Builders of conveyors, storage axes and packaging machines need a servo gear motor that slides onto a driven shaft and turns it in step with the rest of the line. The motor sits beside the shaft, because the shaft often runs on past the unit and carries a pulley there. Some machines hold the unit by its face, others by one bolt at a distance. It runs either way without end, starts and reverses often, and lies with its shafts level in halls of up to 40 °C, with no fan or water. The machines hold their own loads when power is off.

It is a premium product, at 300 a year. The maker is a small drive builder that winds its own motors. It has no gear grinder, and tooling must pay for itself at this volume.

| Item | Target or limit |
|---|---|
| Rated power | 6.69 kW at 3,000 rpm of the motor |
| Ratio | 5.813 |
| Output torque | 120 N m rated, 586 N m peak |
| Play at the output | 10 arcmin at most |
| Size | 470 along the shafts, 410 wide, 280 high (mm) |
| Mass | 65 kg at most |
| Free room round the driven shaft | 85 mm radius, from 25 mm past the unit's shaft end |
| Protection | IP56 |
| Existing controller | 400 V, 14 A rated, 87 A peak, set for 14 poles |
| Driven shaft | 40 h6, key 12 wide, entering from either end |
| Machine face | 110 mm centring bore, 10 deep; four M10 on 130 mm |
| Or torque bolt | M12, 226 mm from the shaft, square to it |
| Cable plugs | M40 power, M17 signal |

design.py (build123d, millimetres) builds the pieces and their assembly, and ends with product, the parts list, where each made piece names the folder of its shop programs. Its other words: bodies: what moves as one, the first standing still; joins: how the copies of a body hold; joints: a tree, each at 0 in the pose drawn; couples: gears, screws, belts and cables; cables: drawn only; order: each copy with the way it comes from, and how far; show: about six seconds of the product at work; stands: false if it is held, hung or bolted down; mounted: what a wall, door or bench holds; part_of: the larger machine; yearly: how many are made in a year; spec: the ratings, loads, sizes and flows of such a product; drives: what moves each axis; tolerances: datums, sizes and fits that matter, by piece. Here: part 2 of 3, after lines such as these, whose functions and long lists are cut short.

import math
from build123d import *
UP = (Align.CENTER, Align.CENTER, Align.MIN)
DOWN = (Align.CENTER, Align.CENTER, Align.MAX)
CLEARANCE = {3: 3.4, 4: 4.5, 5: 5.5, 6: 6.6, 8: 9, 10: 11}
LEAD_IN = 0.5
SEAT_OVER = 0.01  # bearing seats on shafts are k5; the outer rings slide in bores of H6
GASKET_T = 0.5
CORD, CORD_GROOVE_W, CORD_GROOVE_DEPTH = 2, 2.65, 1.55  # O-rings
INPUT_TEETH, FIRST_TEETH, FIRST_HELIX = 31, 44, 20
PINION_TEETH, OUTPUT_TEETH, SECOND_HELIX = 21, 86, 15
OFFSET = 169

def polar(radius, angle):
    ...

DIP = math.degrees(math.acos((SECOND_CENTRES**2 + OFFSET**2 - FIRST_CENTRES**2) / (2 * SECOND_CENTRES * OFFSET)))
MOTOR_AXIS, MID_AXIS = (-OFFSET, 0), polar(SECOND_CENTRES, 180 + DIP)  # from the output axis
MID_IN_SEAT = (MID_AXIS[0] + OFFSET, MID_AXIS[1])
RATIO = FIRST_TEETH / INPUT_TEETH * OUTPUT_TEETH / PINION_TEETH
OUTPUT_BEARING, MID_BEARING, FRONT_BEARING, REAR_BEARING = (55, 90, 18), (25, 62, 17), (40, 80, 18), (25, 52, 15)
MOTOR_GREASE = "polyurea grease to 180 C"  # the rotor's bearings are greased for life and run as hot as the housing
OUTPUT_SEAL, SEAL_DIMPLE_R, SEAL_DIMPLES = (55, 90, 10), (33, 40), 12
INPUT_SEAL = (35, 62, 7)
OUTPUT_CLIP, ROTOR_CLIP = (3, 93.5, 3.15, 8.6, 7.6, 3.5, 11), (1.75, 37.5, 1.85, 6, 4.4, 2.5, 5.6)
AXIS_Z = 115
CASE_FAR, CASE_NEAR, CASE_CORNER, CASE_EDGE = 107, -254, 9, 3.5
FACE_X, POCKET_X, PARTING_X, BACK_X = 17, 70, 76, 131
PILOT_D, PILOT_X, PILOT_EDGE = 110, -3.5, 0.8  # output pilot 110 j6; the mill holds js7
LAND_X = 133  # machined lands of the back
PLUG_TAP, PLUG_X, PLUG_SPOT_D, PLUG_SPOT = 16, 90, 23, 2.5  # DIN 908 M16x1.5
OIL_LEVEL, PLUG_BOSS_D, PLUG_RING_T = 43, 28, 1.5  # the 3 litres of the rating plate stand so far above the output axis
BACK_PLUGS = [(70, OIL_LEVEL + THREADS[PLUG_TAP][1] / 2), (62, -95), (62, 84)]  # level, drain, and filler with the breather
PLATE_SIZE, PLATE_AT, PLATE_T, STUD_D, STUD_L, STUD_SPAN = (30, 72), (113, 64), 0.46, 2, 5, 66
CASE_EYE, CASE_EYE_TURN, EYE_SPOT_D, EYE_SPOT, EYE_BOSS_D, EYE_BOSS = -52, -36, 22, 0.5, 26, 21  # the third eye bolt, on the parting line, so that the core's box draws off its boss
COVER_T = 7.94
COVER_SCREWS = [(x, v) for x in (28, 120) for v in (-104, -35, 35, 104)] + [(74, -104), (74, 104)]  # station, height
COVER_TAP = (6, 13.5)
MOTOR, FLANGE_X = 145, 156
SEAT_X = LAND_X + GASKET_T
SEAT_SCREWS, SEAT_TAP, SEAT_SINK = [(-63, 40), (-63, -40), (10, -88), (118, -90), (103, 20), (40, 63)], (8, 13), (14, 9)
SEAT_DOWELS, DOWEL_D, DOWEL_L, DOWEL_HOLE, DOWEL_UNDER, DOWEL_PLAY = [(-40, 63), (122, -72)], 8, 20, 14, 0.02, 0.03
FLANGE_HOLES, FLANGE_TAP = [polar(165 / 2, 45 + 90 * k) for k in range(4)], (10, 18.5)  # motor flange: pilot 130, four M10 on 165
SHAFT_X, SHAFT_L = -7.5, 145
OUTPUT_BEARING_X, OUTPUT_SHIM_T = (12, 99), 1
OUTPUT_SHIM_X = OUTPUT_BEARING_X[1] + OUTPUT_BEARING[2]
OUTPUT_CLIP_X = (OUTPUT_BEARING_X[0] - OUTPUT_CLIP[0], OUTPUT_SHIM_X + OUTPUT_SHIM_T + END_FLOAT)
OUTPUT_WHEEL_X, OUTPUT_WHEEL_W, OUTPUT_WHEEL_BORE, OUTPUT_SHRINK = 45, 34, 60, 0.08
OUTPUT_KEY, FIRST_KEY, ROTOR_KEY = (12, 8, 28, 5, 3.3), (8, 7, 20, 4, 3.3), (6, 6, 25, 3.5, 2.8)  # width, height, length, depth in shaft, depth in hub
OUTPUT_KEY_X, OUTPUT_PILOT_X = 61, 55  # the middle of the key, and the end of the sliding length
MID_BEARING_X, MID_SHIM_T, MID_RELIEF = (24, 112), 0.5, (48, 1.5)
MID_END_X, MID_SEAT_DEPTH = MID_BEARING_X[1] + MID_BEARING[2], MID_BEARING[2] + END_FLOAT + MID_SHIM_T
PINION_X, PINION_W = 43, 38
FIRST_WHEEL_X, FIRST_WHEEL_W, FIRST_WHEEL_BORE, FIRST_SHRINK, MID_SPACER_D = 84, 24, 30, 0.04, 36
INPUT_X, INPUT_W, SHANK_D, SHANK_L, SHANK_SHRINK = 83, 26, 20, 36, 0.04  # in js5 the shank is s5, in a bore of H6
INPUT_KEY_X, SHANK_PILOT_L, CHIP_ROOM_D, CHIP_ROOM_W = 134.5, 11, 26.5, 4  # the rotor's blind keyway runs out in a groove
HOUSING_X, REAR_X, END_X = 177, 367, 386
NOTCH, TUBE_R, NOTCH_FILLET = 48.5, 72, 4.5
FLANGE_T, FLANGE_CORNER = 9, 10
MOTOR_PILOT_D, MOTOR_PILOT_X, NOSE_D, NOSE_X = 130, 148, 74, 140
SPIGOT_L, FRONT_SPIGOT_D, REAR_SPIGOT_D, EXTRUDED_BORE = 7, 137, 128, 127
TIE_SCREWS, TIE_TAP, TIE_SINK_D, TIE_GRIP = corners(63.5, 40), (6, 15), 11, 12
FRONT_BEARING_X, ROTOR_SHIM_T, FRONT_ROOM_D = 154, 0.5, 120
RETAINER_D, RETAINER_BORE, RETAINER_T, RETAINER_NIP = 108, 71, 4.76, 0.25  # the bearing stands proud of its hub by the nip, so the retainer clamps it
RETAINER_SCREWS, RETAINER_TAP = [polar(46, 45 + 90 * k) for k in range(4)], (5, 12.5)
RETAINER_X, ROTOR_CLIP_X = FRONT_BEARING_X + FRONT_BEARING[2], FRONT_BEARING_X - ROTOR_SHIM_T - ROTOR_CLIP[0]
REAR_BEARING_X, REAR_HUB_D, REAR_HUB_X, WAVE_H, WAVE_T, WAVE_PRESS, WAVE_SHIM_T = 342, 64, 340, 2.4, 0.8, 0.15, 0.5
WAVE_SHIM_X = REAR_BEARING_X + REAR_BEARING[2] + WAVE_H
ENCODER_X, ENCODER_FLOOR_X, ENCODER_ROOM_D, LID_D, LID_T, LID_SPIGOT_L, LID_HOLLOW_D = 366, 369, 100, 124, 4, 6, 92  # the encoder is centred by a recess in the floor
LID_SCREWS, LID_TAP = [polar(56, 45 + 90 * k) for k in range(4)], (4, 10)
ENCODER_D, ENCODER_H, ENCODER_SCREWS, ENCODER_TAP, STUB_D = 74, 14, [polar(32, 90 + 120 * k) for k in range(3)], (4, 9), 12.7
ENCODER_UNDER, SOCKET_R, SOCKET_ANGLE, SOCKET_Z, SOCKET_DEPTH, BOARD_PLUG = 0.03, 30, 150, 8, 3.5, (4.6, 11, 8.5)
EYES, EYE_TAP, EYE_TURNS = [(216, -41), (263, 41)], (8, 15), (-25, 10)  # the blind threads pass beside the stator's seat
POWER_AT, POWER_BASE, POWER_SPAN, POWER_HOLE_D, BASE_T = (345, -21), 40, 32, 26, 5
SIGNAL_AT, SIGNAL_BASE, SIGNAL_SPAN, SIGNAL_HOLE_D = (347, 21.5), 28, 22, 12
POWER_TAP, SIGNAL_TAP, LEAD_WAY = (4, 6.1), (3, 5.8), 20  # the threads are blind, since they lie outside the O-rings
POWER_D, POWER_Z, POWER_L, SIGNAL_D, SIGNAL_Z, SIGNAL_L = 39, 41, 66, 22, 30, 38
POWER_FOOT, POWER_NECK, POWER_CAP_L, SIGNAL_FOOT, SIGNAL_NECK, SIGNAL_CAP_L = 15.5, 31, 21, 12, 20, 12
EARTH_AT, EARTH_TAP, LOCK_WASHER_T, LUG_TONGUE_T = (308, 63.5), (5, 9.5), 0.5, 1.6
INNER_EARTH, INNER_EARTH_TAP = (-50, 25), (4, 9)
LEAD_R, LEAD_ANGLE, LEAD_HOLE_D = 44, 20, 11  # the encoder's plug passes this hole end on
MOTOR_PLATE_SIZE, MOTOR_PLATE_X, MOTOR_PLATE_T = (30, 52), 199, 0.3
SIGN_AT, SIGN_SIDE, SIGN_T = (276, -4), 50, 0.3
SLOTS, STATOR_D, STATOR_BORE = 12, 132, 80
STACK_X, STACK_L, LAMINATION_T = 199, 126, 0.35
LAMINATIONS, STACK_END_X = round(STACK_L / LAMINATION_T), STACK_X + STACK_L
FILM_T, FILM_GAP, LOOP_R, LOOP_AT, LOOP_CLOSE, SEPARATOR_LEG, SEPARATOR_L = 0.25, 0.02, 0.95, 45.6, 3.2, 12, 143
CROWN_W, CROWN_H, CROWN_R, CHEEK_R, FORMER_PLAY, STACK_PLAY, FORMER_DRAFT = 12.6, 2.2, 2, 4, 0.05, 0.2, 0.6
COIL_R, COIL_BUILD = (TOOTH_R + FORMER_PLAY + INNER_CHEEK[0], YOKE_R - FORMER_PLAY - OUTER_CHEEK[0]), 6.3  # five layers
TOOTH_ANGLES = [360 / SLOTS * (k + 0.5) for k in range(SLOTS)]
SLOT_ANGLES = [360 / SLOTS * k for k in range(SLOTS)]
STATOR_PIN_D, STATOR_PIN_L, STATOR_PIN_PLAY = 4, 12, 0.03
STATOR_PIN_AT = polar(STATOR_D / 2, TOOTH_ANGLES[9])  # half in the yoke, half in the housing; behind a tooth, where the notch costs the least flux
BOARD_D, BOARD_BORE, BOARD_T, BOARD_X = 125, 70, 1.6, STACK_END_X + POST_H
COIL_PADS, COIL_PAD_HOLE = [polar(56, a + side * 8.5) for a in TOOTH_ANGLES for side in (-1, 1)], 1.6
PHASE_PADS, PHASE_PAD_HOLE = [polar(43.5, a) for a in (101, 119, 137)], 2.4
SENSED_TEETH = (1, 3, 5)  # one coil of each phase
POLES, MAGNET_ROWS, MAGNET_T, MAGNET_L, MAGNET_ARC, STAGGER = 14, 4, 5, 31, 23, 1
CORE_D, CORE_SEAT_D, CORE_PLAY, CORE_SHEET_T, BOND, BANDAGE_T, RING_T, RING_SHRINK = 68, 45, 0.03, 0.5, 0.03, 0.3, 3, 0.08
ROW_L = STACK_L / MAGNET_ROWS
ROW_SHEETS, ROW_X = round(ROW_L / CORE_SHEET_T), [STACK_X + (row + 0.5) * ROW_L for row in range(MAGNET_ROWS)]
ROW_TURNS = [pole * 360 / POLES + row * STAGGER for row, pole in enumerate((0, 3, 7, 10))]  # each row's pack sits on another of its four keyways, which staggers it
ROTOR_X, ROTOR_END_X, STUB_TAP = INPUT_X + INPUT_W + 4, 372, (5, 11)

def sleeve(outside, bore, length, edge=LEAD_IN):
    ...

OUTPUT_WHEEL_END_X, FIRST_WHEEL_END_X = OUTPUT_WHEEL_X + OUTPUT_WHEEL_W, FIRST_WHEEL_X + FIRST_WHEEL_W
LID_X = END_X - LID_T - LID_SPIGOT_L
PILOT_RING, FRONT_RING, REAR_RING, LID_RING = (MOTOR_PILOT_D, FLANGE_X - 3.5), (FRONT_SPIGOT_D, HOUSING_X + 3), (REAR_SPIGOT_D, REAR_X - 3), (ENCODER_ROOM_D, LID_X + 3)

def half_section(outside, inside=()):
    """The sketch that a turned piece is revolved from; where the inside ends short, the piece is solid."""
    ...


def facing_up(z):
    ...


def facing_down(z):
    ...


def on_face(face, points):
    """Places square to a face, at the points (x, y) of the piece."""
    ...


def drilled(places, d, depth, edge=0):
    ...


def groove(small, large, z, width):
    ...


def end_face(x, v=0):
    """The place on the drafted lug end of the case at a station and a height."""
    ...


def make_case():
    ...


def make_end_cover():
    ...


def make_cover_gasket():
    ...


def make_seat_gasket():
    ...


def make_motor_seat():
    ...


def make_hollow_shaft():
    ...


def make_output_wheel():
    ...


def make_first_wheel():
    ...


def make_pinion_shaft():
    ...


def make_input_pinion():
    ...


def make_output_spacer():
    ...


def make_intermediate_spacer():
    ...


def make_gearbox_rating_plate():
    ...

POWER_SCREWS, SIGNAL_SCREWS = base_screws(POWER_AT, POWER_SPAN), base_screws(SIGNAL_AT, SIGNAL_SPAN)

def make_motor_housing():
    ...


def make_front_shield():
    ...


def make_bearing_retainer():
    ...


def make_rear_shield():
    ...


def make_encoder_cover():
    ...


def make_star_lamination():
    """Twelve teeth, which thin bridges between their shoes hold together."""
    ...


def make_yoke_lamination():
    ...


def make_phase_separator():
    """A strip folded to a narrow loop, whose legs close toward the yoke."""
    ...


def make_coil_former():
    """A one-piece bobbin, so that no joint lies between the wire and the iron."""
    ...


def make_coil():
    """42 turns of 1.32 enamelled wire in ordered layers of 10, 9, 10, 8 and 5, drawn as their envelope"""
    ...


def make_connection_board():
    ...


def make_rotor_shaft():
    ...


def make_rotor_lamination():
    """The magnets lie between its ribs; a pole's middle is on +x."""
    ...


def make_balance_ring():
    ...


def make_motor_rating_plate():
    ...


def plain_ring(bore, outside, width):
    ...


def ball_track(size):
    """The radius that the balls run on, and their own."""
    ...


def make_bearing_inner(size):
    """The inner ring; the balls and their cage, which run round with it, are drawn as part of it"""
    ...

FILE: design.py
def make_bearing_outer(size, shielded=False):
    (_, outside, width), (track, ball) = size, ball_track(size)
    with BuildPart() as ring:
        revolve(half_section(*sleeve(outside, 2 * track + 1.2 * ball, width, 0.8)), Axis.Z)
        with Locations((0, 0, width / 2)):
            Torus(track, ball + 0.04, mode=Mode.SUBTRACT)
        if shielded:
            add([plain_ring(2 * track - 1.2 * ball + 0.5, 2 * track + 1.2 * ball + 1, 0.5).translate((0, 0, z)) for z in (1, width - 1.5)])
    return ring.part


def make_lip_seal(size, dimples=()):
    """The air side lies on z = 0."""
    r, h, w = size[0] / 2, (size[1] - size[0]) / 2, size[2]
    shell = [(0.95, 0), (1, 0.1), (1, 0.9), (0.95, 1), (0.8, 1), (0.78, 0.95), (0.78, 0.28)]
    lip = [(0.3, 0.28), (0.25, 0.42), (0.3, 0.56), (0.3, 0.76), (0.36, 0.8), (0.36, 0.88), (0.3, 0.95), (0.23, 0.95), (0, 0.72), (0.2, 0.28), (0, 0.1), (0, 0.04), (0.22, 0)]
    with BuildPart() as seal:
        with BuildSketch(Plane.XZ):
            with BuildLine():
                Polyline(*[(r + a * h, b * w) for a, b in shell], *[(r + a * w, b * w) for a, b in lip], close=True)
            make_face()
            with Locations((r + 0.34 * w, 0.66 * w)):
                Circle(0.07 * w)  # garter spring
        revolve(axis=Axis.Z)
        for radius in dimples:
            drilled(on_face(facing_down(0), [polar(radius, 360 * k / SEAL_DIMPLES) for k in range(SEAL_DIMPLES)]), 1.6, 0.5)
    return seal.part


def make_bore_circlip(size):
    thick, seat, _, lug, back, hole, gap = size
    outer, across = seat / 2, gap / 2 + hole
    reach = outer - lug + hole
    turn = math.asin(across / reach)
    with BuildPart() as ring:
        with BuildSketch():
            Circle(outer + back)
            with Locations((0, -0.2 * back)):
                Circle(outer - 0.8 * back, mode=Mode.SUBTRACT)
            with Locations(Rot(0, 0, math.degrees(turn))):
                with Locations((-gap / 4, -outer)):
                    Rectangle(2 * hole + gap / 2, 2 * lug)
            mirror(about=Plane.YZ)
            Circle(outer, mode=Mode.INTERSECT)
            Rectangle(gap, 2 * outer, align=(Align.CENTER, Align.MAX), mode=Mode.SUBTRACT)
            with Locations(*[(side * across, -reach * math.cos(turn)) for side in (-1, 1)]):
                Circle(hole / 2, mode=Mode.SUBTRACT)
        extrude(amount=thick)
    return ring.part


def make_shaft_circlip(size):
    thick, seat, _, lug, back, hole, gap = size
    inner, across = seat / 2, gap / 2 + hole
    with BuildPart() as ring:
        with BuildSketch():
            with Locations((0, 0.2 * back)):
                Circle(inner + 0.8 * back)
            with Locations((-across, -0.6 * inner), (across, -0.6 * inner)):
                Rectangle(2 * hole, inner + lug, align=(Align.CENTER, Align.MAX))
            Circle(inner + lug, mode=Mode.INTERSECT)
            Circle(inner, mode=Mode.SUBTRACT)
            Rectangle(gap, inner + 2 * lug, align=(Align.CENTER, Align.MAX), mode=Mode.SUBTRACT)
            down = math.sqrt((inner + lug - hole) ** 2 - across**2)
            with Locations((-across, -down), (across, -down)):
                Circle(hole / 2, mode=Mode.SUBTRACT)
        extrude(amount=thick)
    return ring.part


def make_key(size):
    with BuildPart() as key:
        with BuildSketch():
            SlotOverall(size[2], size[0])
        extrude(amount=size[1])
        chamfer(key.edges().filter_by(Plane.XY), 0.3)
    return key.part


def make_dowel(d, length):
    with BuildPart() as pin:
        Cylinder(d / 2, length, align=UP)
        chamfer(pin.edges().filter_by(GeomType.CIRCLE), 0.1 * d)
    return pin.part


def make_o_ring(outside, cord=CORD):
    with BuildPart() as ring:
        Torus((outside - cord) / 2, cord / 2)
    return ring.part


def make_wave_washer():
    """Its crests are drawn a little into the bearing and the shim, which it presses apart."""
    wave = (WAVE_H - WAVE_T) / 2 + WAVE_PRESS
    rims = [Edge.make_spline([(*polar(d / 2, a), wave + wave * math.cos(math.radians(3 * a))) for a in range(0, 360, 10)], periodic=True) for d in (42, 51.6)]
    with BuildPart() as washer:
        extrude(Face.make_surface_from_curves(*rims), amount=WAVE_T, dir=(0, 0, 1))
    return washer.part


def hexagon_socket(across, z, depth):
    with BuildSketch(facing_up(z)) as socket:
        RegularPolygon(across / 2, 6, major_radius=False)
    extrude(socket.sketch, amount=-depth, mode=Mode.SUBTRACT)


def make_cap_screw(size, length):
    head, key = {3: (5.5, 2.5), 4: (7, 3), 5: (8.5, 4), 6: (10, 5), 8: (13, 6), 10: (16, 8)}[size]
    with BuildPart() as screw:
        Cylinder(size / 2, length, align=DOWN)
        Cylinder(head / 2, size, align=UP)
        chamfer(screw.edges().group_by(Axis.Z)[0] + screw.edges().group_by(Axis.Z)[-1], min(0.1 * size, 0.6))
        hexagon_socket(key, size, 0.55 * size)
    return screw.part


def make_countersunk_screw(size, length):
    with BuildPart() as screw:
        Cylinder(size / 2, length, align=DOWN)
        chamfer(screw.edges().group_by(Axis.Z)[0], 0.1 * size)
        Cone(size / 2, 1.12 * size, 0.62 * size, align=DOWN)
        hexagon_socket({4: 2.5, 6: 4}[size], 0, 0.44 * size)
    return screw.part


def make_oil_plug():
    with BuildPart() as plug:
        Cylinder(PLUG_TAP / 2, 12, align=DOWN)
        chamfer(plug.edges().group_by(Axis.Z)[0], 1)
        groove(PLUG_TAP - 2.4, PLUG_TAP + 1, -2.25, 2.25)
        Cylinder(21 / 2, 3, align=UP)
        chamfer(plug.edges().group_by(Axis.Z)[-1], 0.5)
        hexagon_socket(8, 3, 7.5)
    return plug.part


def make_breather():
    """Its valve lies under the cap and is not drawn"""
    with BuildPart() as breather:
        Cylinder(PLUG_TAP / 2, 12, align=DOWN)
        chamfer(breather.edges().group_by(Axis.Z)[0], 1)
        groove(PLUG_TAP - 2.4, PLUG_TAP + 1, -2.25, 2.25)
        with BuildSketch():
            RegularPolygon(22 / 2, 6, major_radius=False)
        extrude(amount=6)
        Cylinder(4, 12, align=UP)
        with Locations((0, 0, 7.5)):
            Cylinder(8, 4.5, align=UP)
        fillet(breather.edges().group_by(Axis.Z)[-1], 2)
        drilled([facing_down(-12)], 5, 20)
        drilled([Plane((4, 0, 6.75), z_dir=(1, 0, 0))], 1.2, 8)
    return breather.part


def make_drive_stud():
    with BuildPart() as stud:
        Cylinder(STUD_D / 2, STUD_L, align=DOWN)
        Cylinder(1.8, 1.3, align=UP)
        fillet(stud.edges().group_by(Axis.Z)[-1], 1.1)
    return stud.part


def make_hot_surface_sign():
    with BuildPart() as sign:
        with BuildSketch() as outline:
            Polygon(*[polar(SIGN_SIDE / math.sqrt(3), 120 * k) for k in range(3)], align=None)
            fillet(outline.vertices(), 3)
        extrude(amount=SIGN_T)
    return sign.part


def make_eye_bolt():
    with BuildPart() as bolt:
        Cylinder(EYE_TAP[0] / 2, 13, align=DOWN)
        chamfer(bolt.edges().group_by(Axis.Z)[0], 0.75)
        Cylinder(10, 2.7, align=UP)
        with Locations((0, 0, 2.7)):
            Cone(9.8, 6, 5.8, align=UP)
        with Locations(Location((0, 0, 18.2), (90, 0, 0))):
            Torus(14, 4)
    return bolt.part


def make_magnet():
    inner = CORE_D / 2 + BOND
    with BuildPart() as magnet:
        with BuildSketch(Plane.XZ):
            with Locations((inner, 0)):
                Rectangle(MAGNET_T - BOND, MAGNET_L, align=(Align.MIN, Align.CENTER))
        revolve(axis=Axis.Z, revolution_arc=MAGNET_ARC)
    return magnet.part


def make_bandage():
    bore = CORE_D + 2 * (MAGNET_T + BOND)
    return plain_ring(bore, bore + 2 * BANDAGE_T, STACK_L)


def make_thermistor():
    with BuildPart() as sensor:
        Box(4, 9, 2, align=UP)
        fillet(sensor.edges().group_by(Axis.Z)[-1], 0.8)
    return sensor.part


def make_encoder_body():
    """Its rim is the pilot; the socket faces the cover, on a step of the body."""
    with BuildPart() as body:
        Cylinder((ENCODER_D - ENCODER_UNDER) / 2, ENCODER_H, align=UP)
        chamfer(body.edges().filter_by(GeomType.CIRCLE), LEAD_IN)
        drilled([facing_down(0)], 50, 5)
        drilled([facing_down(0)], 21, ENCODER_H)
        drilled(on_face(facing_up(ENCODER_H), ENCODER_SCREWS), CLEARANCE[ENCODER_TAP[0]], ENCODER_H)
        drilled(on_face(facing_up(ENCODER_H), ENCODER_SCREWS), 7.6, ENCODER_H - 4)
        with Locations(Rot(0, 0, SOCKET_ANGLE) * Pos(SOCKET_R, 0, SOCKET_Z)):
            Box(16, ENCODER_D, ENCODER_H, align=UP, mode=Mode.SUBTRACT)
        add(Rot(0, 0, SOCKET_ANGLE) * Pos(SOCKET_R, 0, SOCKET_Z - SOCKET_DEPTH) * make_encoder_plug(), mode=Mode.SUBTRACT)
    return body.part


def make_encoder_plug():
    """The lead leaves its +y end; the rib on +x is the key."""
    with BuildPart(mode=Mode.PRIVATE) as plug:
        Box(*BOARD_PLUG, align=UP)
        with Locations((BOARD_PLUG[0] / 2, 0)):
            Box(1.6, 2, BOARD_PLUG[2], align=UP)
    return plug.part


def make_encoder_hub():
    floor = ROTOR_END_X - ENCODER_X
    with BuildPart() as hub:
        with Locations((0, 0, -2)):
            Cylinder(10, floor + 5, align=UP)
        with Locations((0, 0, 2)):
            Cylinder(24, 2, align=UP)  # scale disc
        drilled([facing_down(-2)], STUB_D, floor + 2, 0.3)
        drilled([facing_down(0)], CLEARANCE[STUB_TAP[0]], ENCODER_H)
    return hub.part


def connector_base(side, span, size, hole_d):
    with BuildSketch() as base:
        RectangleRounded(side, side, size)
        with GridLocations(span, span, 2, 2):
            Circle(CLEARANCE[size] / 2, mode=Mode.SUBTRACT)
    extrude(base.sketch, amount=BASE_T)
    groove(hole_d + 1.5, hole_d + 5.9, 0, 1.15)


def connector_mouth(length, height, d, pins, pin_d):
    """The open end of the barrel, with its contacts and its key."""
    mouth = Plane((length, 0, height), x_dir=(0, 1, 0), z_dir=(1, 0, 0))
    drilled([mouth], d - 6, 0.4 * d)
    with Locations(mouth.offset(-0.4 * d)):
        with Locations(*pins):
            Cylinder(pin_d / 2, 0.3 * d, align=UP)
        with Locations((0, d / 2 - 3)):
            Box(2, 3, 0.35 * d, align=UP)


def connector_head(d, height, foot, neck, span, size):
    """A column, fluted over the base's screws, and a neck toward +x; one crowned lid with a screw covers both."""
    r, top, seam = d / 2, height + d / 2, height + 0.2 * d
    with BuildPart(mode=Mode.PRIVATE) as head:
        with BuildSketch(facing_up(foot)) as column:
            RectangleRounded(d, d, 0.3 * d)
            with GridLocations(span, span, 2, 2):
                Circle(size + 0.5, mode=Mode.SUBTRACT)
        extrude(amount=top - foot)
        with BuildSketch(Plane.YZ) as section:
            with Locations((0, height)):
                Rectangle(d - 2, d)
            fillet(section.vertices().group_by(Axis.Y)[0], r - 1.1)
        extrude(amount=neck)
        with BuildSketch(Plane.YZ) as crown:
            Rectangle(d + 1, top, align=(Align.CENTER, Align.MIN))
            fillet(crown.vertices().group_by(Axis.Y)[-1], 0.36 * d)
        extrude(amount=neck + r, both=True, mode=Mode.INTERSECT)
        with BuildSketch(facing_up(seam)):
            with Locations((-r, 0)):
                Rectangle(d, d + 1)
            RectangleRounded(d - 1, d - 1, 0.3 * d, mode=Mode.SUBTRACT)
        extrude(amount=0.6, mode=Mode.SUBTRACT)
        sunk_screw(-0.55 * r, 0, top, size)
    return head.part


def sunk_screw(x, y, top, size, sunk=2):
    drilled([Plane((x, y, top))], 1.8 * size, sunk)
    with Locations((x, y, top - sunk)):
        Cylinder(0.7 * size, 1.8, align=UP)
    drilled([Plane((x, y, top - sunk + 1.8))], 0.6 * size, 1.2)


def make_power_connector():
    """Swivelling angled M40 receptacle: base, head with its lid, and barrel toward +x."""
    r, size = POWER_D / 2, POWER_TAP[0]
    with BuildPart() as connector:
        connector_base(POWER_BASE, POWER_SPAN, size, POWER_HOLE_D)
        with Locations((0, 0, BASE_T)):
            Cylinder(r - 1, POWER_FOOT - BASE_T - 1, align=UP)
            Cylinder(r - 2, POWER_FOOT - BASE_T, align=UP)
        add(connector_head(POWER_D, POWER_Z, POWER_FOOT, POWER_NECK, POWER_SPAN, size))
        with Locations(Plane((POWER_NECK, 0, POWER_Z), z_dir=(1, 0, 0))):
            Cylinder(r + 0.5, POWER_L - POWER_NECK - POWER_CAP_L, align=UP)
            Cylinder(r - 0.5, POWER_L - POWER_NECK, align=UP)
        for side in (-1, 1):  # a lobe for a screw of the lid, and a window for the latch of the insert
            x, y = POWER_NECK - 5.5, side * (r - 3.5)
            with Locations((x, y, POWER_Z + 9)):
                Cone(1.5, 5.2, 20, align=DOWN)
            sunk_screw(x, y, POWER_Z + r + 1, size, r - 8)
            with Locations(Location((POWER_NECK - 2, side * 0.65 * r, POWER_Z - 0.7 * r), (side * 45, 0, 0))):
                Box(2, 5, 4, mode=Mode.SUBTRACT)
        connector_mouth(POWER_L, POWER_Z, POWER_D - 1, [polar(9.5, a) for a in (0, 180, 235, 305)] + [(-3, 7), (3, 7)], 3.6)
    return connector.part


def make_signal_connector():
    """Swivelling angled M17 receptacle."""
    r = SIGNAL_D / 2
    with BuildPart() as connector:
        connector_base(SIGNAL_BASE, SIGNAL_SPAN, SIGNAL_TAP[0], SIGNAL_HOLE_D)
        with Locations((0, 0, BASE_T)):
            Cylinder(r - 0.5, SIGNAL_FOOT - BASE_T, align=UP)
        add(connector_head(SIGNAL_D, SIGNAL_Z, SIGNAL_FOOT, SIGNAL_NECK, SIGNAL_SPAN, SIGNAL_TAP[0]))
        with Locations(Plane((SIGNAL_NECK, 0, SIGNAL_Z), z_dir=(1, 0, 0))):
            Cylinder(r - 1.5, SIGNAL_L - SIGNAL_NECK, align=UP)
        connector_mouth(SIGNAL_L, SIGNAL_Z, SIGNAL_D - 3, [polar(3.3, 45 * k + 22.5) for k in range(8)], 1)
    return connector.part


def make_dust_cap(bore, length):
    with BuildPart() as cap:
        Cylinder(bore / 2 + 2.5, length + 3, align=UP)
        fillet(cap.edges().group_by(Axis.Z)[-1], 2)
        drilled([facing_down(0)], bore, length, LEAD_IN)
    return cap.part


def make_ring_terminal():
    with BuildPart() as lug:
        with BuildSketch():
            with Locations((2, 0)):
                SlotOverall(12, 8)
            Circle(4.3 / 2, mode=Mode.SUBTRACT)
        extrude(amount=LUG_TONGUE_T)
        with Locations(Plane((6, 0, 2.1), z_dir=(1, 0, 0))):
            Cylinder(2.1, 8, align=UP)
        drilled([Plane((14, 0, 2.1), z_dir=(1, 0, 0))], 2.6, 6)
    return lug.part


# ---- Places in the unit

def at(axis, station, turn=0, point=(0, 0), back=False):
    """On a shaft at a station, turned about it; back: the piece's z points to the output side."""
    place = Location(Plane((station, axis[0] + point[0], AXIS_Z + axis[1] + point[1]), x_dir=(0, 1, 0), z_dir=(1, 0, 0))) * Rot(0, 0, turn)
    return place * Rot(180, 0, 0) if back else place


def on_motor(station, across, lift=0):
    return Pos(station, across - OFFSET, AXIS_Z + MOTOR / 2 + lift)


def keyed(key, d):
    return Location(Plane((key[3] - d / 2, 0, 0), x_dir=(0, 0, 1), z_dir=(-1, 0, 0)))


OUTPUT_AXIS = (0, 0)
TO_MOTOR = math.degrees(math.atan2(-MID_IN_SEAT[1], -MID_IN_SEAT[0]))
MID_TURN = DIP
OUTPUT_TURN = 180 + DIP + 180 / OUTPUT_TEETH
ROTOR_TURN = TO_MOTOR + 180 + (180 + (TO_MOTOR - MID_TURN - 180) * FIRST_TEETH) / INPUT_TEETH
SENSOR_R, SENSOR_X = 53, STACK_END_X + CROWN_H + COIL_BUILD
EARTH_TURN = 245
PLUG_AT = polar(SOCKET_R, SOCKET_ANGLE)

if __name__ == "__main__":
    case_place, motor_place = at(OUTPUT_AXIS, 0), at(MOTOR_AXIS, 0)
    cover_place = Location(Plane((0, CASE_FAR, AXIS_Z), x_dir=(1, 0, 0), z_dir=(0, 1, 0)))
    plate_place = case_place * Location(end_face(*PLATE_AT))
    plug_places = [Location(Plane((PLUG_X, CASE_NEAR + PLUG_SPOT, AXIS_Z), z_dir=(0, -1, 0))), *[at(p, LAND_X) for p in BACK_PLUGS]]
    earth_place = Location(Plane((EARTH_AT[0], -OFFSET - NOTCH, AXIS_Z + EARTH_AT[1]), z_dir=(0, -1, 0)))
    lug_place = at(MOTOR_AXIS, REAR_X - SPIGOT_L, EARTH_TURN, INNER_EARTH, True)
    eye_places = [*[on_motor(*p) * Rot(0, 0, turn) for p, turn in zip(EYES, EYE_TURNS)], Pos(PARTING_X, CASE_EYE, 2 * AXIS_Z - EYE_SPOT) * Rot(0, 0, CASE_EYE_TURN)]
    output_inner, output_outer = make_bearing_inner(OUTPUT_BEARING), make_bearing_outer(OUTPUT_BEARING)
    mid_inner, mid_outer = make_bearing_inner(MID_BEARING), make_bearing_outer(MID_BEARING)
    output_seal, output_clip, dowel = make_lip_seal(OUTPUT_SEAL, SEAL_DIMPLE_R), make_bore_circlip(OUTPUT_CLIP), make_dowel(DOWEL_D, DOWEL_L)
    plug, plug_ring, stud, eye = make_oil_plug(), plain_ring(16.2, 20, PLUG_RING_T), make_drive_stud(), make_eye_bolt()
    star, yoke, former, coil, separator = make_star_lamination(), make_yoke_lamination(), make_coil_former(), make_coil(), make_phase_separator()
    thermistor, magnet, balance_ring, rotor_sheet, rotor_key = make_thermistor(), make_magnet(), make_balance_ring(), make_rotor_lamination(), make_key(ROTOR_KEY)
    cover_screw, seat_screw, flange_screw = make_countersunk_screw(COVER_TAP[0], 20), make_cap_screw(SEAT_TAP[0], 25), make_cap_screw(FLANGE_TAP[0], 25)
    tie_screw, lid_screw, m4_screw, m3_screw = make_cap_screw(TIE_TAP[0], 25), make_countersunk_screw(LID_TAP[0], 12), make_cap_screw(4, 10), make_cap_screw(3, 10)
    earth_washer, retainer_screw = plain_ring(5.3, 10, 1), make_cap_screw(RETAINER_TAP[0], 16)
    assembly = Compound(children=[
        case_place * make_case(),  # Case-1
        cover_place * make_cover_gasket(),  # Cover gasket-1
        cover_place * Pos(0, 0, GASKET_T) * make_end_cover(),  # End cover-1
        *[cover_place * Pos(*p, GASKET_T + COVER_T) * cover_screw for p in COVER_SCREWS],  # Cover screw
        at(MOTOR_AXIS, LAND_X) * make_seat_gasket(),  # Seat gasket-1
        at(MOTOR_AXIS, SEAT_X) * make_motor_seat(),  # Motor seat-1
        *[at(MOTOR_AXIS, LAND_X - DOWEL_L / 2 - 1, 0, p) * dowel for p in SEAT_DOWELS],  # Seat dowel
        *[at(MOTOR_AXIS, FLANGE_X - SEAT_SINK[1], 0, p) * seat_screw for p in SEAT_SCREWS],  # Seat screw
        *[place * plug_ring for place in plug_places],  # Plug ring
        *[place * Pos(0, 0, PLUG_RING_T) * plug for place in plug_places[:-1]],  # Oil plug
        plug_places[-1] * Pos(0, 0, PLUG_RING_T) * make_breather(),  # Breather-1
        plate_place * make_gearbox_rating_plate(),  # Gearbox rating plate-1
        *[plate_place * Pos(side * STUD_SPAN / 2, 0, PLATE_T) * stud for side in (-1, 1)],  # Drive stud
        at(OUTPUT_AXIS, SHAFT_X, OUTPUT_TURN) * make_hollow_shaft(),  # Hollow shaft-1
        at(OUTPUT_AXIS, OUTPUT_WHEEL_X, OUTPUT_TURN + 180) * make_output_wheel(),  # Output wheel-1
        at(OUTPUT_AXIS, OUTPUT_KEY_X, OUTPUT_TURN) * keyed(OUTPUT_KEY, OUTPUT_WHEEL_BORE) * make_key(OUTPUT_KEY),  # Output key-1
        at(OUTPUT_AXIS, OUTPUT_BEARING_X[0] + OUTPUT_BEARING[2]) * make_output_spacer(),  # Output spacer-1
        *[at(OUTPUT_AXIS, x) * output_inner for x in OUTPUT_BEARING_X],  # Output bearing inner ring
        *[at(OUTPUT_AXIS, x) * output_outer for x in OUTPUT_BEARING_X],  # Output bearing outer ring
        at(OUTPUT_AXIS, OUTPUT_SHIM_X) * plain_ring(70, OUTPUT_BEARING[1] - 0.2, OUTPUT_SHIM_T),  # Output shim-1
        *[at(OUTPUT_AXIS, x) * output_clip for x in OUTPUT_CLIP_X],  # Output circlip
        at(OUTPUT_AXIS, PILOT_X + 0.5) * output_seal,  # Output seal-1
        at(OUTPUT_AXIS, LAND_X - 0.5, back=True) * output_seal,  # Output seal-2
        at(MID_AXIS, MID_BEARING_X[0], MID_TURN) * make_pinion_shaft(),  # Pinion shaft-1
        at(MID_AXIS, FIRST_WHEEL_X, MID_TURN + 180) * make_first_wheel(),  # First wheel-1
        at(MID_AXIS, FIRST_WHEEL_X + FIRST_WHEEL_W / 2, MID_TURN) * keyed(FIRST_KEY, FIRST_WHEEL_BORE) * make_key(FIRST_KEY),  # First key-1
        at(MID_AXIS, FIRST_WHEEL_END_X) * make_intermediate_spacer(),  # Intermediate spacer-1
        *[at(MID_AXIS, x) * mid_inner for x in MID_BEARING_X],  # Intermediate bearing inner ring
        *[at(MID_AXIS, x) * mid_outer for x in MID_BEARING_X],  # Intermediate bearing outer ring
        at(MID_AXIS, MID_END_X) * plain_ring(50, MID_BEARING[1] - 0.2, MID_SHIM_T),  # Intermediate shim-1
        at(MOTOR_AXIS, NOSE_X) * make_front_shield(),  # Front shield-1
        at(MOTOR_AXIS, HOUSING_X) * make_motor_housing(),  # Motor housing-1
        at(MOTOR_AXIS, REAR_HUB_X) * make_rear_shield(),  # Rear shield-1

        at(MOTOR_AXIS, LID_X) * make_encoder_cover(),  # Encoder cover-1
        *[at(MOTOR_AXIS, FLANGE_X + FLANGE_T, 0, p) * flange_screw for p in FLANGE_HOLES],  # Flange screw
        *[at(MOTOR_AXIS, x, 0, p, back) * tie_screw for x, back in ((HOUSING_X - TIE_GRIP, True), (REAR_X + TIE_GRIP, False)) for p in TIE_SCREWS],  # Shield screw
        *[at(MOTOR_AXIS, END_X, 0, p) * lid_screw for p in LID_SCREWS],  # Encoder cover screw
        at(MOTOR_AXIS, PILOT_RING[1]) * make_o_ring(PILOT_RING[0]),  # Pilot O-ring-1
        at(MOTOR_AXIS, FRONT_RING[1]) * make_o_ring(FRONT_RING[0]),  # Front O-ring-1
        at(MOTOR_AXIS, REAR_RING[1]) * make_o_ring(REAR_RING[0]),  # Rear O-ring-1
        at(MOTOR_AXIS, LID_RING[1]) * make_o_ring(LID_RING[0]),  # Cover O-ring-1
        at(MOTOR_AXIS, NOSE_X + INPUT_SEAL[2], back=True) * make_lip_seal(INPUT_SEAL),  # Input seal-1
        *[at(MOTOR_AXIS, STACK_X + k * LAMINATION_T) * star for k in range(LAMINATIONS)],  # Stator star lamination
        *[at(MOTOR_AXIS, STACK_X + k * LAMINATION_T) * yoke for k in range(LAMINATIONS)],  # Stator yoke lamination
        *[at(MOTOR_AXIS, STACK_X + STACK_L / 2, a) * former for a in TOOTH_ANGLES],  # Coil former
        *[at(MOTOR_AXIS, STACK_X + STACK_L / 2, a) * coil for a in TOOTH_ANGLES],  # Stator coil
        *[at(MOTOR_AXIS, STACK_X - (SEPARATOR_L - STACK_L) / 2, a) * Pos(LOOP_AT, 0) * separator for a in SLOT_ANGLES],  # Phase separator
        *[at(MOTOR_AXIS, SENSOR_X, TOOTH_ANGLES[k]) * Pos(SENSOR_R, 0) * thermistor for k in SENSED_TEETH],  # Thermistor
        at(MOTOR_AXIS, BOARD_X) * make_connection_board(),  # Connection board-1
        at(MOTOR_AXIS, STACK_X, 0, STATOR_PIN_AT) * make_dowel(STATOR_PIN_D, STATOR_PIN_L),  # Stator pin-1
        at(MOTOR_AXIS, ROTOR_X, ROTOR_TURN + 180) * make_rotor_shaft(),  # Rotor shaft-1
        at(MOTOR_AXIS, INPUT_X, ROTOR_TURN) * make_input_pinion(),  # Input pinion-1
        at(MOTOR_AXIS, INPUT_KEY_X, ROTOR_TURN) * keyed(ROTOR_KEY, SHANK_D) * rotor_key,  # Input key-1
        *[at(MOTOR_AXIS, x, ROTOR_TURN + 180) * keyed(ROTOR_KEY, CORE_SEAT_D) * rotor_key for x in ROW_X],  # Rotor key
        *[at(MOTOR_AXIS, x - ROW_L / 2 + k * CORE_SHEET_T, ROTOR_TURN + turn) * rotor_sheet for x, turn in zip(ROW_X, ROW_TURNS) for k in range(ROW_SHEETS)],  # Rotor lamination
        *[at(MOTOR_AXIS, x) * balance_ring for x in (STACK_X - RING_T, STACK_END_X)],  # Balance ring
        *[at(MOTOR_AXIS, x, ROTOR_TURN + 360 * pole / POLES + row * STAGGER - MAGNET_ARC / 2) * magnet for pole in range(POLES) for row, x in enumerate(ROW_X)],  # Magnet
        at(MOTOR_AXIS, STACK_X) * make_bandage(),  # Rotor bandage-1
        at(MOTOR_AXIS, FRONT_BEARING_X) * make_bearing_inner(FRONT_BEARING),  # Front bearing inner ring-1
        at(MOTOR_AXIS, FRONT_BEARING_X) * make_bearing_outer(FRONT_BEARING, True),  # Front bearing outer ring-1
        at(MOTOR_AXIS, RETAINER_X) * make_bearing_retainer(),  # Bearing retainer-1
        *[at(MOTOR_AXIS, RETAINER_X + RETAINER_T, 0, p) * retainer_screw for p in RETAINER_SCREWS],  # Retainer screw
        at(MOTOR_AXIS, FRONT_BEARING_X - ROTOR_SHIM_T) * plain_ring(FRONT_BEARING[0] + 0.1, 50, ROTOR_SHIM_T),  # Rotor shim-1
        at(MOTOR_AXIS, ROTOR_CLIP_X) * make_shaft_circlip(ROTOR_CLIP),  # Rotor circlip-1
        at(MOTOR_AXIS, REAR_BEARING_X) * make_bearing_inner(REAR_BEARING),  # Rear bearing inner ring-1
        at(MOTOR_AXIS, REAR_BEARING_X) * make_bearing_outer(REAR_BEARING, True),  # Rear bearing outer ring-1
        at(MOTOR_AXIS, REAR_BEARING_X + REAR_BEARING[2] - WAVE_PRESS) * make_wave_washer(),  # Wave washer-1
        at(MOTOR_AXIS, WAVE_SHIM_X) * plain_ring(42, REAR_BEARING[1] - 0.2, WAVE_SHIM_T),  # Preload shim-1
        at(MOTOR_AXIS, ENCODER_X) * make_encoder_body(),  # Encoder body-1
        at(MOTOR_AXIS, ENCODER_X + SOCKET_Z - SOCKET_DEPTH, SOCKET_ANGLE, PLUG_AT) * make_encoder_plug(),  # Encoder plug-1
        at(MOTOR_AXIS, ENCODER_X) * make_encoder_hub(),  # Encoder hub-1
        *[at(MOTOR_AXIS, ENCODER_X + 4, 0, p) * m4_screw for p in ENCODER_SCREWS],  # Encoder screw
        at(MOTOR_AXIS, ROTOR_END_X + 3) * make_cap_screw(STUB_TAP[0], 12),  # Hub screw-1
        lug_place * make_ring_terminal(),  # Earth terminal-1
        lug_place * Pos(0, 0, LUG_TONGUE_T) * plain_ring(4.3, 9, LOCK_WASHER_T),  # Inner lock washer-1
        lug_place * Pos(0, 0, LUG_TONGUE_T + LOCK_WASHER_T) * make_cap_screw(INNER_EARTH_TAP[0], 8),  # Inner earth screw-1
        on_motor(*POWER_AT, 0.75) * make_o_ring(POWER_HOLE_D + 5, 1.5),  # Power O-ring-1
        on_motor(*POWER_AT) * make_power_connector(),  # Power connector-1
        on_motor(*POWER_AT, POWER_Z) * Pos(POWER_L - POWER_CAP_L, 0) * Rot(0, 90, 0) * make_dust_cap(POWER_D - 1, POWER_CAP_L),  # Power cap-1
        *[on_motor(*p, BASE_T) * m4_screw for p in POWER_SCREWS],  # Power base screw
        on_motor(*SIGNAL_AT, 0.75) * make_o_ring(SIGNAL_HOLE_D + 5, 1.5),  # Signal O-ring-1
        on_motor(*SIGNAL_AT) * make_signal_connector(),  # Signal connector-1
        on_motor(*SIGNAL_AT, SIGNAL_Z) * Pos(SIGNAL_L - SIGNAL_CAP_L, 0) * Rot(0, 90, 0) * make_dust_cap(SIGNAL_D - 3, SIGNAL_CAP_L),  # Signal cap-1
        *[on_motor(*p, BASE_T) * m3_screw for p in SIGNAL_SCREWS],  # Signal base screw
        *[place * eye for place in eye_places],  # Eye bolt
        *[earth_place * Pos(0, 0, k) * earth_washer for k in range(2)],  # Earth washer
        earth_place * Pos(0, 0, 2) * plain_ring(5.3, 10, LOCK_WASHER_T),  # Earth lock washer-1
        earth_place * Pos(0, 0, 2 + LOCK_WASHER_T) * make_cap_screw(EARTH_TAP[0], 10),  # Earth screw-1
        on_motor(MOTOR_PLATE_X, 0) * make_motor_rating_plate(),  # Motor rating plate-1
        on_motor(*SIGN_AT) * make_hot_surface_sign(),  # Hot-surface sign-1
    ])


def copies(piece, count, first=1):
    return [f"{piece}-{k}" for k in range(first, first + count)]


def made(folder, material, finish):
    return {"folder": folder, "material": material, "finish": finish}


def bought(name, material, finish, grams, **more):
    return {"bought": name, "material": material, "finish": finish, "grams": grams, **more}


def bearing(piece, number, size, grams, *options):
    name = ", ".join([f"deep groove ball bearing {number}", f"{size[0]} x {size[1]} x {size[2]}", *options])
    return {f"{piece} {ring} ring": bought(name, "bearing steel 100Cr6", "ground steel", round(share * grams)) for ring, share in (("inner", 0.55), ("outer", 0.45))}


def rings(piece, k=1):
    return [f"{piece} inner ring-{k}", f"{piece} outer ring-{k}"]


def put(pieces, way=None, travel=0, **more):
    return {"put": [pieces] if isinstance(pieces, str) else pieces, **({"from": list(way), "travel": travel} if way else {}), **more}


def fit(point, size, position, roughness):
    return {"at": point, "size": size, "position": position, "ra": roughness}


def bearing_seat(size, z):
    """With its SEAT_OVER, a shaft's seat in js5 is k5."""
    return {"at": [0, (size[0] + SEAT_OVER) / 2, z + size[2] / 2], "size": "js5"}


def face(point, place=0.05):
    return {"at": point, "place": place}


def stacked(sheets):
    return [put(sheets[0]), *[put(sheet, BACK, 5) for sheet in sheets[1:]]]


def radial(angle):
    return (0, *polar(1, angle))


def spot(axis, station, point=(0, 0)):
    return [station, axis[0] + point[0], AXIS_Z + axis[1] + point[1]]


def lead(d, finish, *stops):
    """A wire in the motor through (station, point about the motor axis, direction)."""
    return {"d": d, "finish": finish, "through": [["frame", spot(MOTOR_AXIS, x, point), list(way)] for x, point, way in stops]}


def tangent(angle, way=1, rise=0):
    return (rise, *polar(way, angle + 90))


def around(station, radius, angle, way=1, rise=0):
    """A stop of a wire that runs round the motor's axis."""
    return station, polar(radius, angle), tangent(angle, way, rise)


BACK, FRONT, ABOVE, FAR, NEAR = (1, 0, 0), (-1, 0, 0), (0, 0, 1), (0, 1, 0), (0, -1, 0)
PAINT, GEAR_STEEL = "#202124 paint", "case-hardening steel 16MnCr5"
STAR, YOKE, CORE = copies("Stator star lamination", LAMINATIONS), copies("Stator yoke lamination", LAMINATIONS), copies("Rotor lamination", MAGNET_ROWS * ROW_SHEETS)
PACKS = [CORE[row * ROW_SHEETS:(row + 1) * ROW_SHEETS] for row in range(MAGNET_ROWS)]
FORMERS, COILS, MAGNETS = copies("Coil former", SLOTS), copies("Stator coil", SLOTS), copies("Magnet", POLES * MAGNET_ROWS)
STATOR_STEEL, ROTOR_STEEL = "electrical steel M270-35A", "electrical steel M400-50A"
ENCODER = "inductive multi-turn absolute encoder 74, no bearing, 19 bit, blind hub 12.7, 3.6 to 14 V"
TOP = MOTOR / 2
RATED, PEAK = (round(torque * RATIO * 0.97) for torque in (21.3, 104))  # N m at the rotor, at 3000 rpm, and 97% through the gears
SENSOR_ANGLES = [TOOTH_ANGLES[k] for k in SENSED_TEETH]
SENSOR_SIDE = math.degrees(math.atan2(4.5, SENSOR_R))

product = {
    "name": "Offset helical servo gear motor",
    "yearly": 300,
    "pieces": {
        "Case": made("case", "cast iron", PAINT),  # the pad, the pilot and all seats are masked and stay bright
        "Cover gasket": made("cover_gasket", "card", "dark grey"),
        "End cover": made("end_cover", "mild steel S235", PAINT),
        "Seat gasket": made("seat_gasket", "card", "dark grey"),
        "Motor seat": made("motor_seat", "cast iron", PAINT),
        "Gearbox rating plate": made("gearbox_rating_plate", "stainless steel 304", "stainless steel"),
        "Hollow shaft": made("hollow_shaft", "steel C45", "ground steel"),
        "Output wheel": made("output_wheel", GEAR_STEEL, "steel"),
        "Output spacer": made("output_spacer", "steel C45", "steel"),
        "Pinion shaft": made("pinion_shaft", GEAR_STEEL, "steel"),
        "First wheel": made("first_wheel", GEAR_STEEL, "steel"),
        "Intermediate spacer": made("intermediate_spacer", "steel C45", "steel"),
        "Input pinion": made("input_pinion", GEAR_STEEL, "steel"),
        "Front shield": made("front_shield", "aluminium A356", PAINT),
        "Motor housing": made("motor_housing", "aluminium 6063-T6", PAINT),
        "Rear shield": made("rear_shield", "aluminium A356", PAINT),
        "Encoder cover": made("encoder_cover", "aluminium 6061-T6", PAINT),
        "Bearing retainer": made("bearing_retainer", "structural steel S355", "steel"),
        "Stator star lamination": made("stator_star_lamination", STATOR_STEEL, "grey steel"),
        "Stator yoke lamination": made("stator_yoke_lamination", STATOR_STEEL, "grey steel"),
        "Coil former": made("coil_former", "PPS-GF40", "#2b2b2b plastic"),
        "Phase separator": made("phase_separator", "PPSU", "#d9c48f plastic"),
        "Connection board": made("connection_board", "FR4", "green"),
        "Rotor shaft": made("rotor_shaft", "steel C45", "ground steel"),
        "Rotor lamination": made("rotor_lamination", ROTOR_STEEL, "grey steel"),
        "Balance ring": made("balance_ring", "brass C360", "brass"),
        "Motor rating plate": made("motor_rating_plate", "aluminium 1050-H14", "aluminium"),
        "Stator coil": bought("enamelled copper winding wire 1.32, class F, 42 turns", "copper", "copper", 160),  # the wire is bought, the maker winds it
        "Magnet": bought("NdFeB arc magnet N42UH, R39 x R34 x 31, 23 degrees", "neodymium magnet", "nickel", 17),
        "Rotor bandage": bought("glass fibre banding tape in epoxy, 0.3 thick", "glass fibre", "#cfc58a plastic", 18),  # the tape is bought, the maker winds it
        "Thermistor": bought("PTC thermistor DIN 44082, 145 C", "ceramic", "#2a62b8 plastic", 0.3),
        "Encoder body": bought(ENCODER, "aluminium", "aluminium", 52),
        "Encoder hub": bought(ENCODER, "stainless steel", "stainless steel", 18),
        "Encoder plug": bought("keyed board plug, 16 pins, pitch 1.27, on the encoder's lead", "PPS-GF40", "black plastic", 0.6),
        # The head of each connector swivels on its base, which frees the two rear screws for the key; head and base are drawn as one
        "Power connector": bought("angled swivelling receptacle M40, 4 + 4 pins, 630 V 70 A, quick lock", "zinc", PAINT, 330),
        "Signal connector": bought("angled swivelling receptacle M17, 12 pins, quick lock", "zinc", PAINT, 55),
        "Power cap": bought("dust cap for receptacle M40", "LDPE", "black plastic", 10),
        "Signal cap": bought("dust cap for receptacle M17", "LDPE", "black plastic", 2),
        "Earth terminal": bought("bare ring terminal 2.5 mm2, M4", "copper, tinned", "tin", 1.2),
        **bearing("Output bearing", "6011 C3", OUTPUT_BEARING, 390),
        **bearing("Intermediate bearing", "6305 C3", MID_BEARING, 230),
        **bearing("Front bearing", "6208-2RS C3", FRONT_BEARING, 380, "fkm seals", MOTOR_GREASE),  # its light-contact seals are a second bar to the oil
        **bearing("Rear bearing", "6205-2Z C3", REAR_BEARING, 130, MOTOR_GREASE),
        "Output seal": bought("rotary shaft seal 55 x 90 x 10, type AS, nbr", "rubber NBR", "#39464a rubber", 62),
        "Input seal": bought("rotary shaft seal 35 x 62 x 7, type AS, fkm", "rubber FKM", "brown rubber", 28),
        "Output circlip": bought("bore circlip DIN 472 90 x 3, groove 93.5 x 3.15", "spring steel", "blackened spring steel", 36, flexible=True),
        "Rotor circlip": bought("shaft circlip DIN 471 40 x 1.75, groove 37.5 x 1.85", "spring steel", "blackened spring steel", 6, flexible=True),
        "Output shim": bought("shim ring 70 x 90 x 1, steel, DIN 988, picked from 0.6 to 1.4 in steps of 0.05", "steel strip, cold rolled", "steel", 19),
        "Intermediate shim": bought("shim ring 50 x 62 x 0.5, steel, DIN 988, picked from 0.1 to 1 in steps of 0.05", "steel strip, cold rolled", "steel", 4),
        "Rotor shim": bought("shim ring 40 x 50 x 0.5, steel, DIN 988, picked from 0.3 to 0.8 in steps of 0.05", "steel strip, cold rolled", "steel", 2.8),
        "Preload shim": bought("shim ring 42 x 52 x 0.5, steel, DIN 988", "steel strip, cold rolled", "steel", 2.8),
        "Wave washer": bought("wave spring washer for bearing 6205, 51.6 x 42 x 0.8, 4.1 high when free, 260 N at 2.4", "spring steel", "bright steel", 4.4, flexible=True),
        "Output key": bought("parallel key DIN6885 A 12 x 8 x 28, steel C45", "steel C45", "bright steel", 19),
        "First key": bought("parallel key DIN6885 A 8 x 7 x 20, steel C45", "steel C45", "bright steel", 8),
        **{name: bought("parallel key DIN6885 A 6 x 6 x 25, steel C45", "steel C45", "bright steel", 6.7) for name in ("Input key", "Rotor key")},
        "Seat dowel": bought("hardened dowel pin 8 m6 x 20, steel, ISO 8734", "hardened steel, 60 HRC", "ground steel", 7.8),
        "Stator pin": bought("hardened dowel pin 4 m6 x 12, steel, ISO 8734", "hardened steel, 60 HRC", "ground steel", 1.2),
        "Hot-surface sign": bought("warning sign ISO 7010 W017, hot surface, side 50, self-adhesive aluminium, to 150 C", "aluminium", "#f5c400 paint", 0.9),
        "Oil plug": bought("screw plug DIN908 M16x1.5, steel, hexagon socket 8", "mild steel S235", "zinc steel", 22,
                           threads=[{"male": True, "d": PLUG_TAP, "pitch": 1.5, "from": [0, 0, -2.25], "to": [0, 0, -12]}]),
        "Breather": bought("gearbox breather valve M16x1.5, opens at 0.15 bar, hexagon 22", "brass", "brass", 30,
                           threads=[{"male": True, "d": PLUG_TAP, "pitch": 1.5, "from": [0, 0, -2.25], "to": [0, 0, -12]}]),
        "Plug ring": bought("flat sealing ring DIN 7603 16 x 20 x 1.5, copper, for M16", "copper, annealed", "copper", 1.4),
        "Drive stud": bought("round head grooved drive stud ISO 8746 2 x 5", "steel", "zinc steel", 0.2),
        "Eye bolt": bought("eye bolt DIN580 M8, 140 kg, steel C15E", "forged steel C15E", PAINT, 50,
                           threads=[{"male": True, "d": EYE_TAP[0], "pitch": 1.25, "from": [0, 0, -13], "to": [0, 0, 0]}]),
        "Pilot O-ring": {"bought": "ORING 126x2", "material": "rubber FKM"},
        "Front O-ring": {"bought": "ORING 133x2", "material": "rubber FKM"},
        "Rear O-ring": {"bought": "ORING 124x2", "material": "rubber FKM"},
        "Cover O-ring": {"bought": "ORING 96x2", "material": "rubber FKM"},
        "Power O-ring": {"bought": "ORING 28x1.5", "material": "rubber FKM"},
        "Signal O-ring": {"bought": "ORING 14x1.5", "material": "rubber FKM"},
        "Cover screw": {"bought": "ISO10642 M6x20", "finish": PAINT},
        "Seat screw": {"bought": "ISO4762 M8x25", "finish": "blackened steel"},
        "Flange screw": {"bought": "ISO4762 M10x25", "finish": PAINT},  # with thread lock
        "Shield screw": {"bought": "ISO4762 M6x25", "finish": "blackened steel"},
        "Retainer screw": {"bought": "ISO4762 M5x16"},  # with thread lock
        "Encoder cover screw": {"bought": "ISO10642 M4x12", "finish": PAINT},
        "Encoder screw": {"bought": "ISO4762 M4x10"},  # with thread lock
        "Hub screw": {"bought": "ISO4762 M5x12"},  # with thread lock
        "Inner earth screw": {"bought": "ISO4762 M4x8"},
        "Power base screw": {"bought": "ISO4762 M4x10", "finish": PAINT},
        "Signal base screw": {"bought": "ISO4762 M3x10", "finish": PAINT},
        "Earth screw": {"bought": "ISO4762 M5x10", "finish": "zinc steel"},
        "Earth washer": {"bought": "ISO7089 M5", "finish": "zinc steel"},
        "Earth lock washer": {"bought": "DIN137 M5", "finish": "zinc steel"},
        "Inner lock washer": {"bought": "DIN137 M4", "finish": "zinc steel"},
    },
    "bodies": {
        "frame": ["Case-1"],
        "output": ["Hollow shaft-1", "Output wheel-1", "Output key-1", "Output spacer-1", *copies("Output bearing inner ring", 2)],
        "intermediate": ["Pinion shaft-1", "First wheel-1", "First key-1", "Intermediate spacer-1", *copies("Intermediate bearing inner ring", 2)],
        "rotor": ["Rotor shaft-1", "Input pinion-1", "Input key-1", *copies("Rotor key", MAGNET_ROWS), *CORE, *copies("Balance ring", 2), *MAGNETS, "Rotor bandage-1",
                  "Front bearing inner ring-1", "Rear bearing inner ring-1", "Rotor shim-1", "Rotor circlip-1", "Encoder hub-1", "Hub screw-1"],
    },
    "joins": [
        *[[piece, "Hollow shaft-1", "press"] for piece in ("Output wheel-1", *copies("Output bearing inner ring", 2))],
        *[[piece, "Pinion shaft-1", "press"] for piece in ("First wheel-1", *copies("Intermediate bearing inner ring", 2))],
        *[[piece, "Rotor shaft-1", "press"] for piece in ("Input pinion-1", *copies("Balance ring", 2), "Front bearing inner ring-1", "Rear bearing inner ring-1")],
        *[[piece, "Case-1", "press"] for piece in (*copies("Output seal", 2), *copies("Seat dowel", 2), *copies("Drive stud", 2))],
        ["Input seal-1", "Front shield-1", "press"],
        *[[clip, "Case-1", "snap"] for clip in copies("Output circlip", 2)],
        ["Rotor circlip-1", "Rotor shaft-1", "snap"],
        *[[a, b, "glue"] for stack in (STAR, YOKE, *PACKS) for a, b in zip(stack, stack[1:])],  # bonding varnish
        *[[pack[ROW_SHEETS // 2], "Rotor shaft-1", "glue"] for pack in PACKS],  # retaining compound
        *[[magnet, PACKS[k % MAGNET_ROWS][ROW_SHEETS // 2], "glue"] for k, magnet in enumerate(MAGNETS)],
        *[["Rotor bandage-1", magnet, "glue"] for magnet in MAGNETS],
        *[[sheet, "Motor housing-1", "press"] for sheet in YOKE],
        ["Stator pin-1", "Motor housing-1", "glue"],  # retaining compound
        *[[STAR[k], YOKE[k], "glue"] for k in (0, LAMINATIONS // 2, -1)],  # impregnating resin, as in the next five
        *[[former, STAR[LAMINATIONS // 2], "glue"] for former in FORMERS],
        *[[coil, former, "glue"] for coil, former in zip(COILS, FORMERS)],
        *[[separator, coil, "glue"] for separator, coil in zip(copies("Phase separator", SLOTS), COILS)],
        *[[sensor, COILS[k], "glue"] for sensor, k in zip(copies("Thermistor", 3), SENSED_TEETH)],
        *[["Connection board-1", former, "glue"] for former in FORMERS],
        ["Encoder plug-1", "Encoder body-1", "press"],
        ["Power cap-1", "Power connector-1", "press"],
        ["Signal cap-1", "Signal connector-1", "press"],
        ["Motor rating plate-1", "Motor housing-1", "glue"],
        ["Hot-surface sign-1", "Motor housing-1", "glue"],
    ],
    "joints": [
        {"name": "output", "type": "hinge", "on": "frame", "moves": "output", "at": spot(OUTPUT_AXIS, OUTPUT_WHEEL_X), "axis": BACK},
        {"name": "intermediate", "type": "hinge", "on": "frame", "moves": "intermediate", "at": spot(MID_AXIS, PINION_X), "axis": BACK},
        {"name": "rotor", "type": "hinge", "on": "frame", "moves": "rotor", "at": spot(MOTOR_AXIS, STACK_X), "axis": BACK},
    ],
    "couples": [
        {"follows": "intermediate", "drive": "output", "ratio": -OUTPUT_TEETH / PINION_TEETH, "between": ["Pinion shaft-1", "Output wheel-1"]},
        {"follows": "rotor", "drive": "intermediate", "ratio": -FIRST_TEETH / INPUT_TEETH, "between": ["Input pinion-1", "First wheel-1"]},
    ],
    "drives": [{"joint": "output", "by": [STAR[LAMINATIONS // 3], CORE[len(CORE) // 3]], "rated": RATED, "peak": PEAK, "speed": round(3000 * 6 / RATIO), "brake": False}],
    # Rails, all from the drive controller in its own cabinet, which also has the fuses, the current limit, the stop and safe torque off:
    #   motor: three phases from 400 V mains, 14 A rated, 19.5 A at stall, 87 A peak; M40 connector, three leads of 2.5 mm2, connection board, 12 coils in star
    #   earth: M40 connector, one lead of 2.5 mm2, ring terminal on the rear shield; the outer earth screw is on the housing
    #   thermistors: under 7.5 V and 2 mA; M40 connector, one twin lead, three sensors in series; each twin is drawn as one line
    #   encoder: 3.6 to 14 V, 0.1 A; M17 connector, one shielded lead, keyed 16-pin plug
    # There is no brake and no fan. The leads end in crimped contacts, which latch into the keyed insert of their connector while its lid is off.
    # The earth lead and the encoder's lead each lie in a loop, long enough to reach the rear shield when it is drawn off.
    "cables": [
        *[lead(3, colour, (BOARD_X + BOARD_T, pad, BACK), (BOARD_X + 12.5, ((pad[0] + across) / 2, pad[1] + 14), (0, (across - pad[0]) / 25, 1)), (POWER_AT[0] + 6.5, (across, TOP), ABOVE))
          for pad, across, colour in zip(PHASE_PADS, (POWER_AT[1] + 6, POWER_AT[1], POWER_AT[1] - 6), ("black plastic", "brown plastic", "grey plastic"))],
        lead(3, "#9fbf2f plastic", (REAR_X - SPIGOT_L - 2.1, [a + b for a, b in zip(INNER_EARTH, polar(14, EARTH_TURN))], radial(EARTH_TURN)),
             around(357.5, 59, 205), (352, polar(51, 218), (-0.6, *polar(-0.8, 218))), around(346, 43, 200, -1), around(346, 53, 160, -1),
             (POWER_AT[0], (POWER_AT[1] - 12, 50), (0, 0.6, 0.8)), (POWER_AT[0], (POWER_AT[1] - 8, TOP), ABOVE)),
        lead(3.7, "grey plastic", (ENCODER_X + SOCKET_Z + 2.8, [a + b for a, b in zip(PLUG_AT, polar(BOARD_PLUG[1] / 2, SOCKET_ANGLE + 90))], tangent(SOCKET_ANGLE)),
             (ENCODER_X + SOCKET_Z + 2.5, polar(38.5, 188), tangent(155)), *[around(ENCODER_FLOOR_X + rise, LEAD_R, a) for rise, a in ((5, 220), (5, 265), (7, 310), (10, 355))],
             around(ENCODER_FLOOR_X - 4.5, LEAD_R, LEAD_ANGLE, 1, -2.5), around(351, LEAD_R + 1, 42, 1, -0.4),
             (SIGNAL_AT[0], (SIGNAL_AT[1], 55), ABOVE), (SIGNAL_AT[0], (SIGNAL_AT[1], TOP), ABOVE)),
        lead(1.4, "white plastic", (SENSOR_X + 1.7, polar(SENSOR_R + 1, SENSOR_ANGLES[1]), (1.5, *polar(1, SENSOR_ANGLES[1]))), (BOARD_X - 0.9, polar(58, SENSOR_ANGLES[1] + 5), radial(SENSOR_ANGLES[1] + 15)),
             (BOARD_X - 0.9, polar(65, SENSOR_ANGLES[1] + 6), radial(SENSOR_ANGLES[1])), (POWER_AT[0] - 6, (POWER_AT[1] - 4, TOP), ABOVE)),
        *[lead(1.4, "white plastic", (SENSOR_X + 1, polar(SENSOR_R, a + SENSOR_SIDE), tangent(a)), (SENSOR_X + 2.5, polar(SENSOR_R, (a + b) / 2), tangent((a + b) / 2)), (SENSOR_X + 1, polar(SENSOR_R, b - SENSOR_SIDE), tangent(b)))
          for a, b in zip(SENSOR_ANGLES, SENSOR_ANGLES[1:])],
        *[lead(1.32, "copper", (SENSOR_X - 1.5, pad, BACK), (BOARD_X + BOARD_T, pad, BACK)) for pad in COIL_PADS],
    ],
    "order": [
        {"group": "star", "steps": stacked(STAR)}, {"group": "yoke", "steps": stacked(YOKE)},
        *[{"group": f"pack {row + 1}", "steps": stacked(pack)} for row, pack in enumerate(PACKS)],
        *[{"group": f"coil {k + 1}", "steps": [put(FORMERS[k]), put(COILS[k], in_place="wound")]} for k in range(SLOTS)],  # each former is wound alone, on a spindle
        {"group": "stator", "steps": [
            put("@star"), *[put(f"@coil {k + 1}", radial(a), 25) for k, a in enumerate(TOOTH_ANGLES)], put("@yoke", FRONT, STACK_L + 15),
            put(copies("Phase separator", SLOTS), BACK, SEPARATOR_L + 10), put(copies("Thermistor", 3), BACK, 10), put("Connection board-1", BACK, 10)]},
        {"group": "rotor", "steps": [
            put("Rotor shaft-1"), put("Balance ring-1", BACK, 180), put(copies("Rotor key", MAGNET_ROWS), radial(ROTOR_TURN), 10),
            *[put(f"@pack {row + 1}", BACK, ROTOR_END_X - x + ROW_L) for row, x in enumerate(ROW_X)], put("Balance ring-2", BACK, 50),
            *[put(MAGNETS[pole * MAGNET_ROWS:(pole + 1) * MAGNET_ROWS], radial(ROTOR_TURN + 360 * pole / POLES + 1.5 * STAGGER), 10) for pole in range(POLES)],
            put("Rotor bandage-1", in_place="wound")]},
        {"group": "pinion", "steps": [put("Input pinion-1"), put("Input key-1", radial(ROTOR_TURN + 180), 10)]},
        {"group": "front shield", "steps": [
            put("Front shield-1"), put(rings("Front bearing"), BACK, 35), put("Bearing retainer-1", BACK, 15), put(copies("Retainer screw", 4), BACK, 25),
            put("Front O-ring-1", BACK, 10), put("Pilot O-ring-1", FRONT, 15)]},
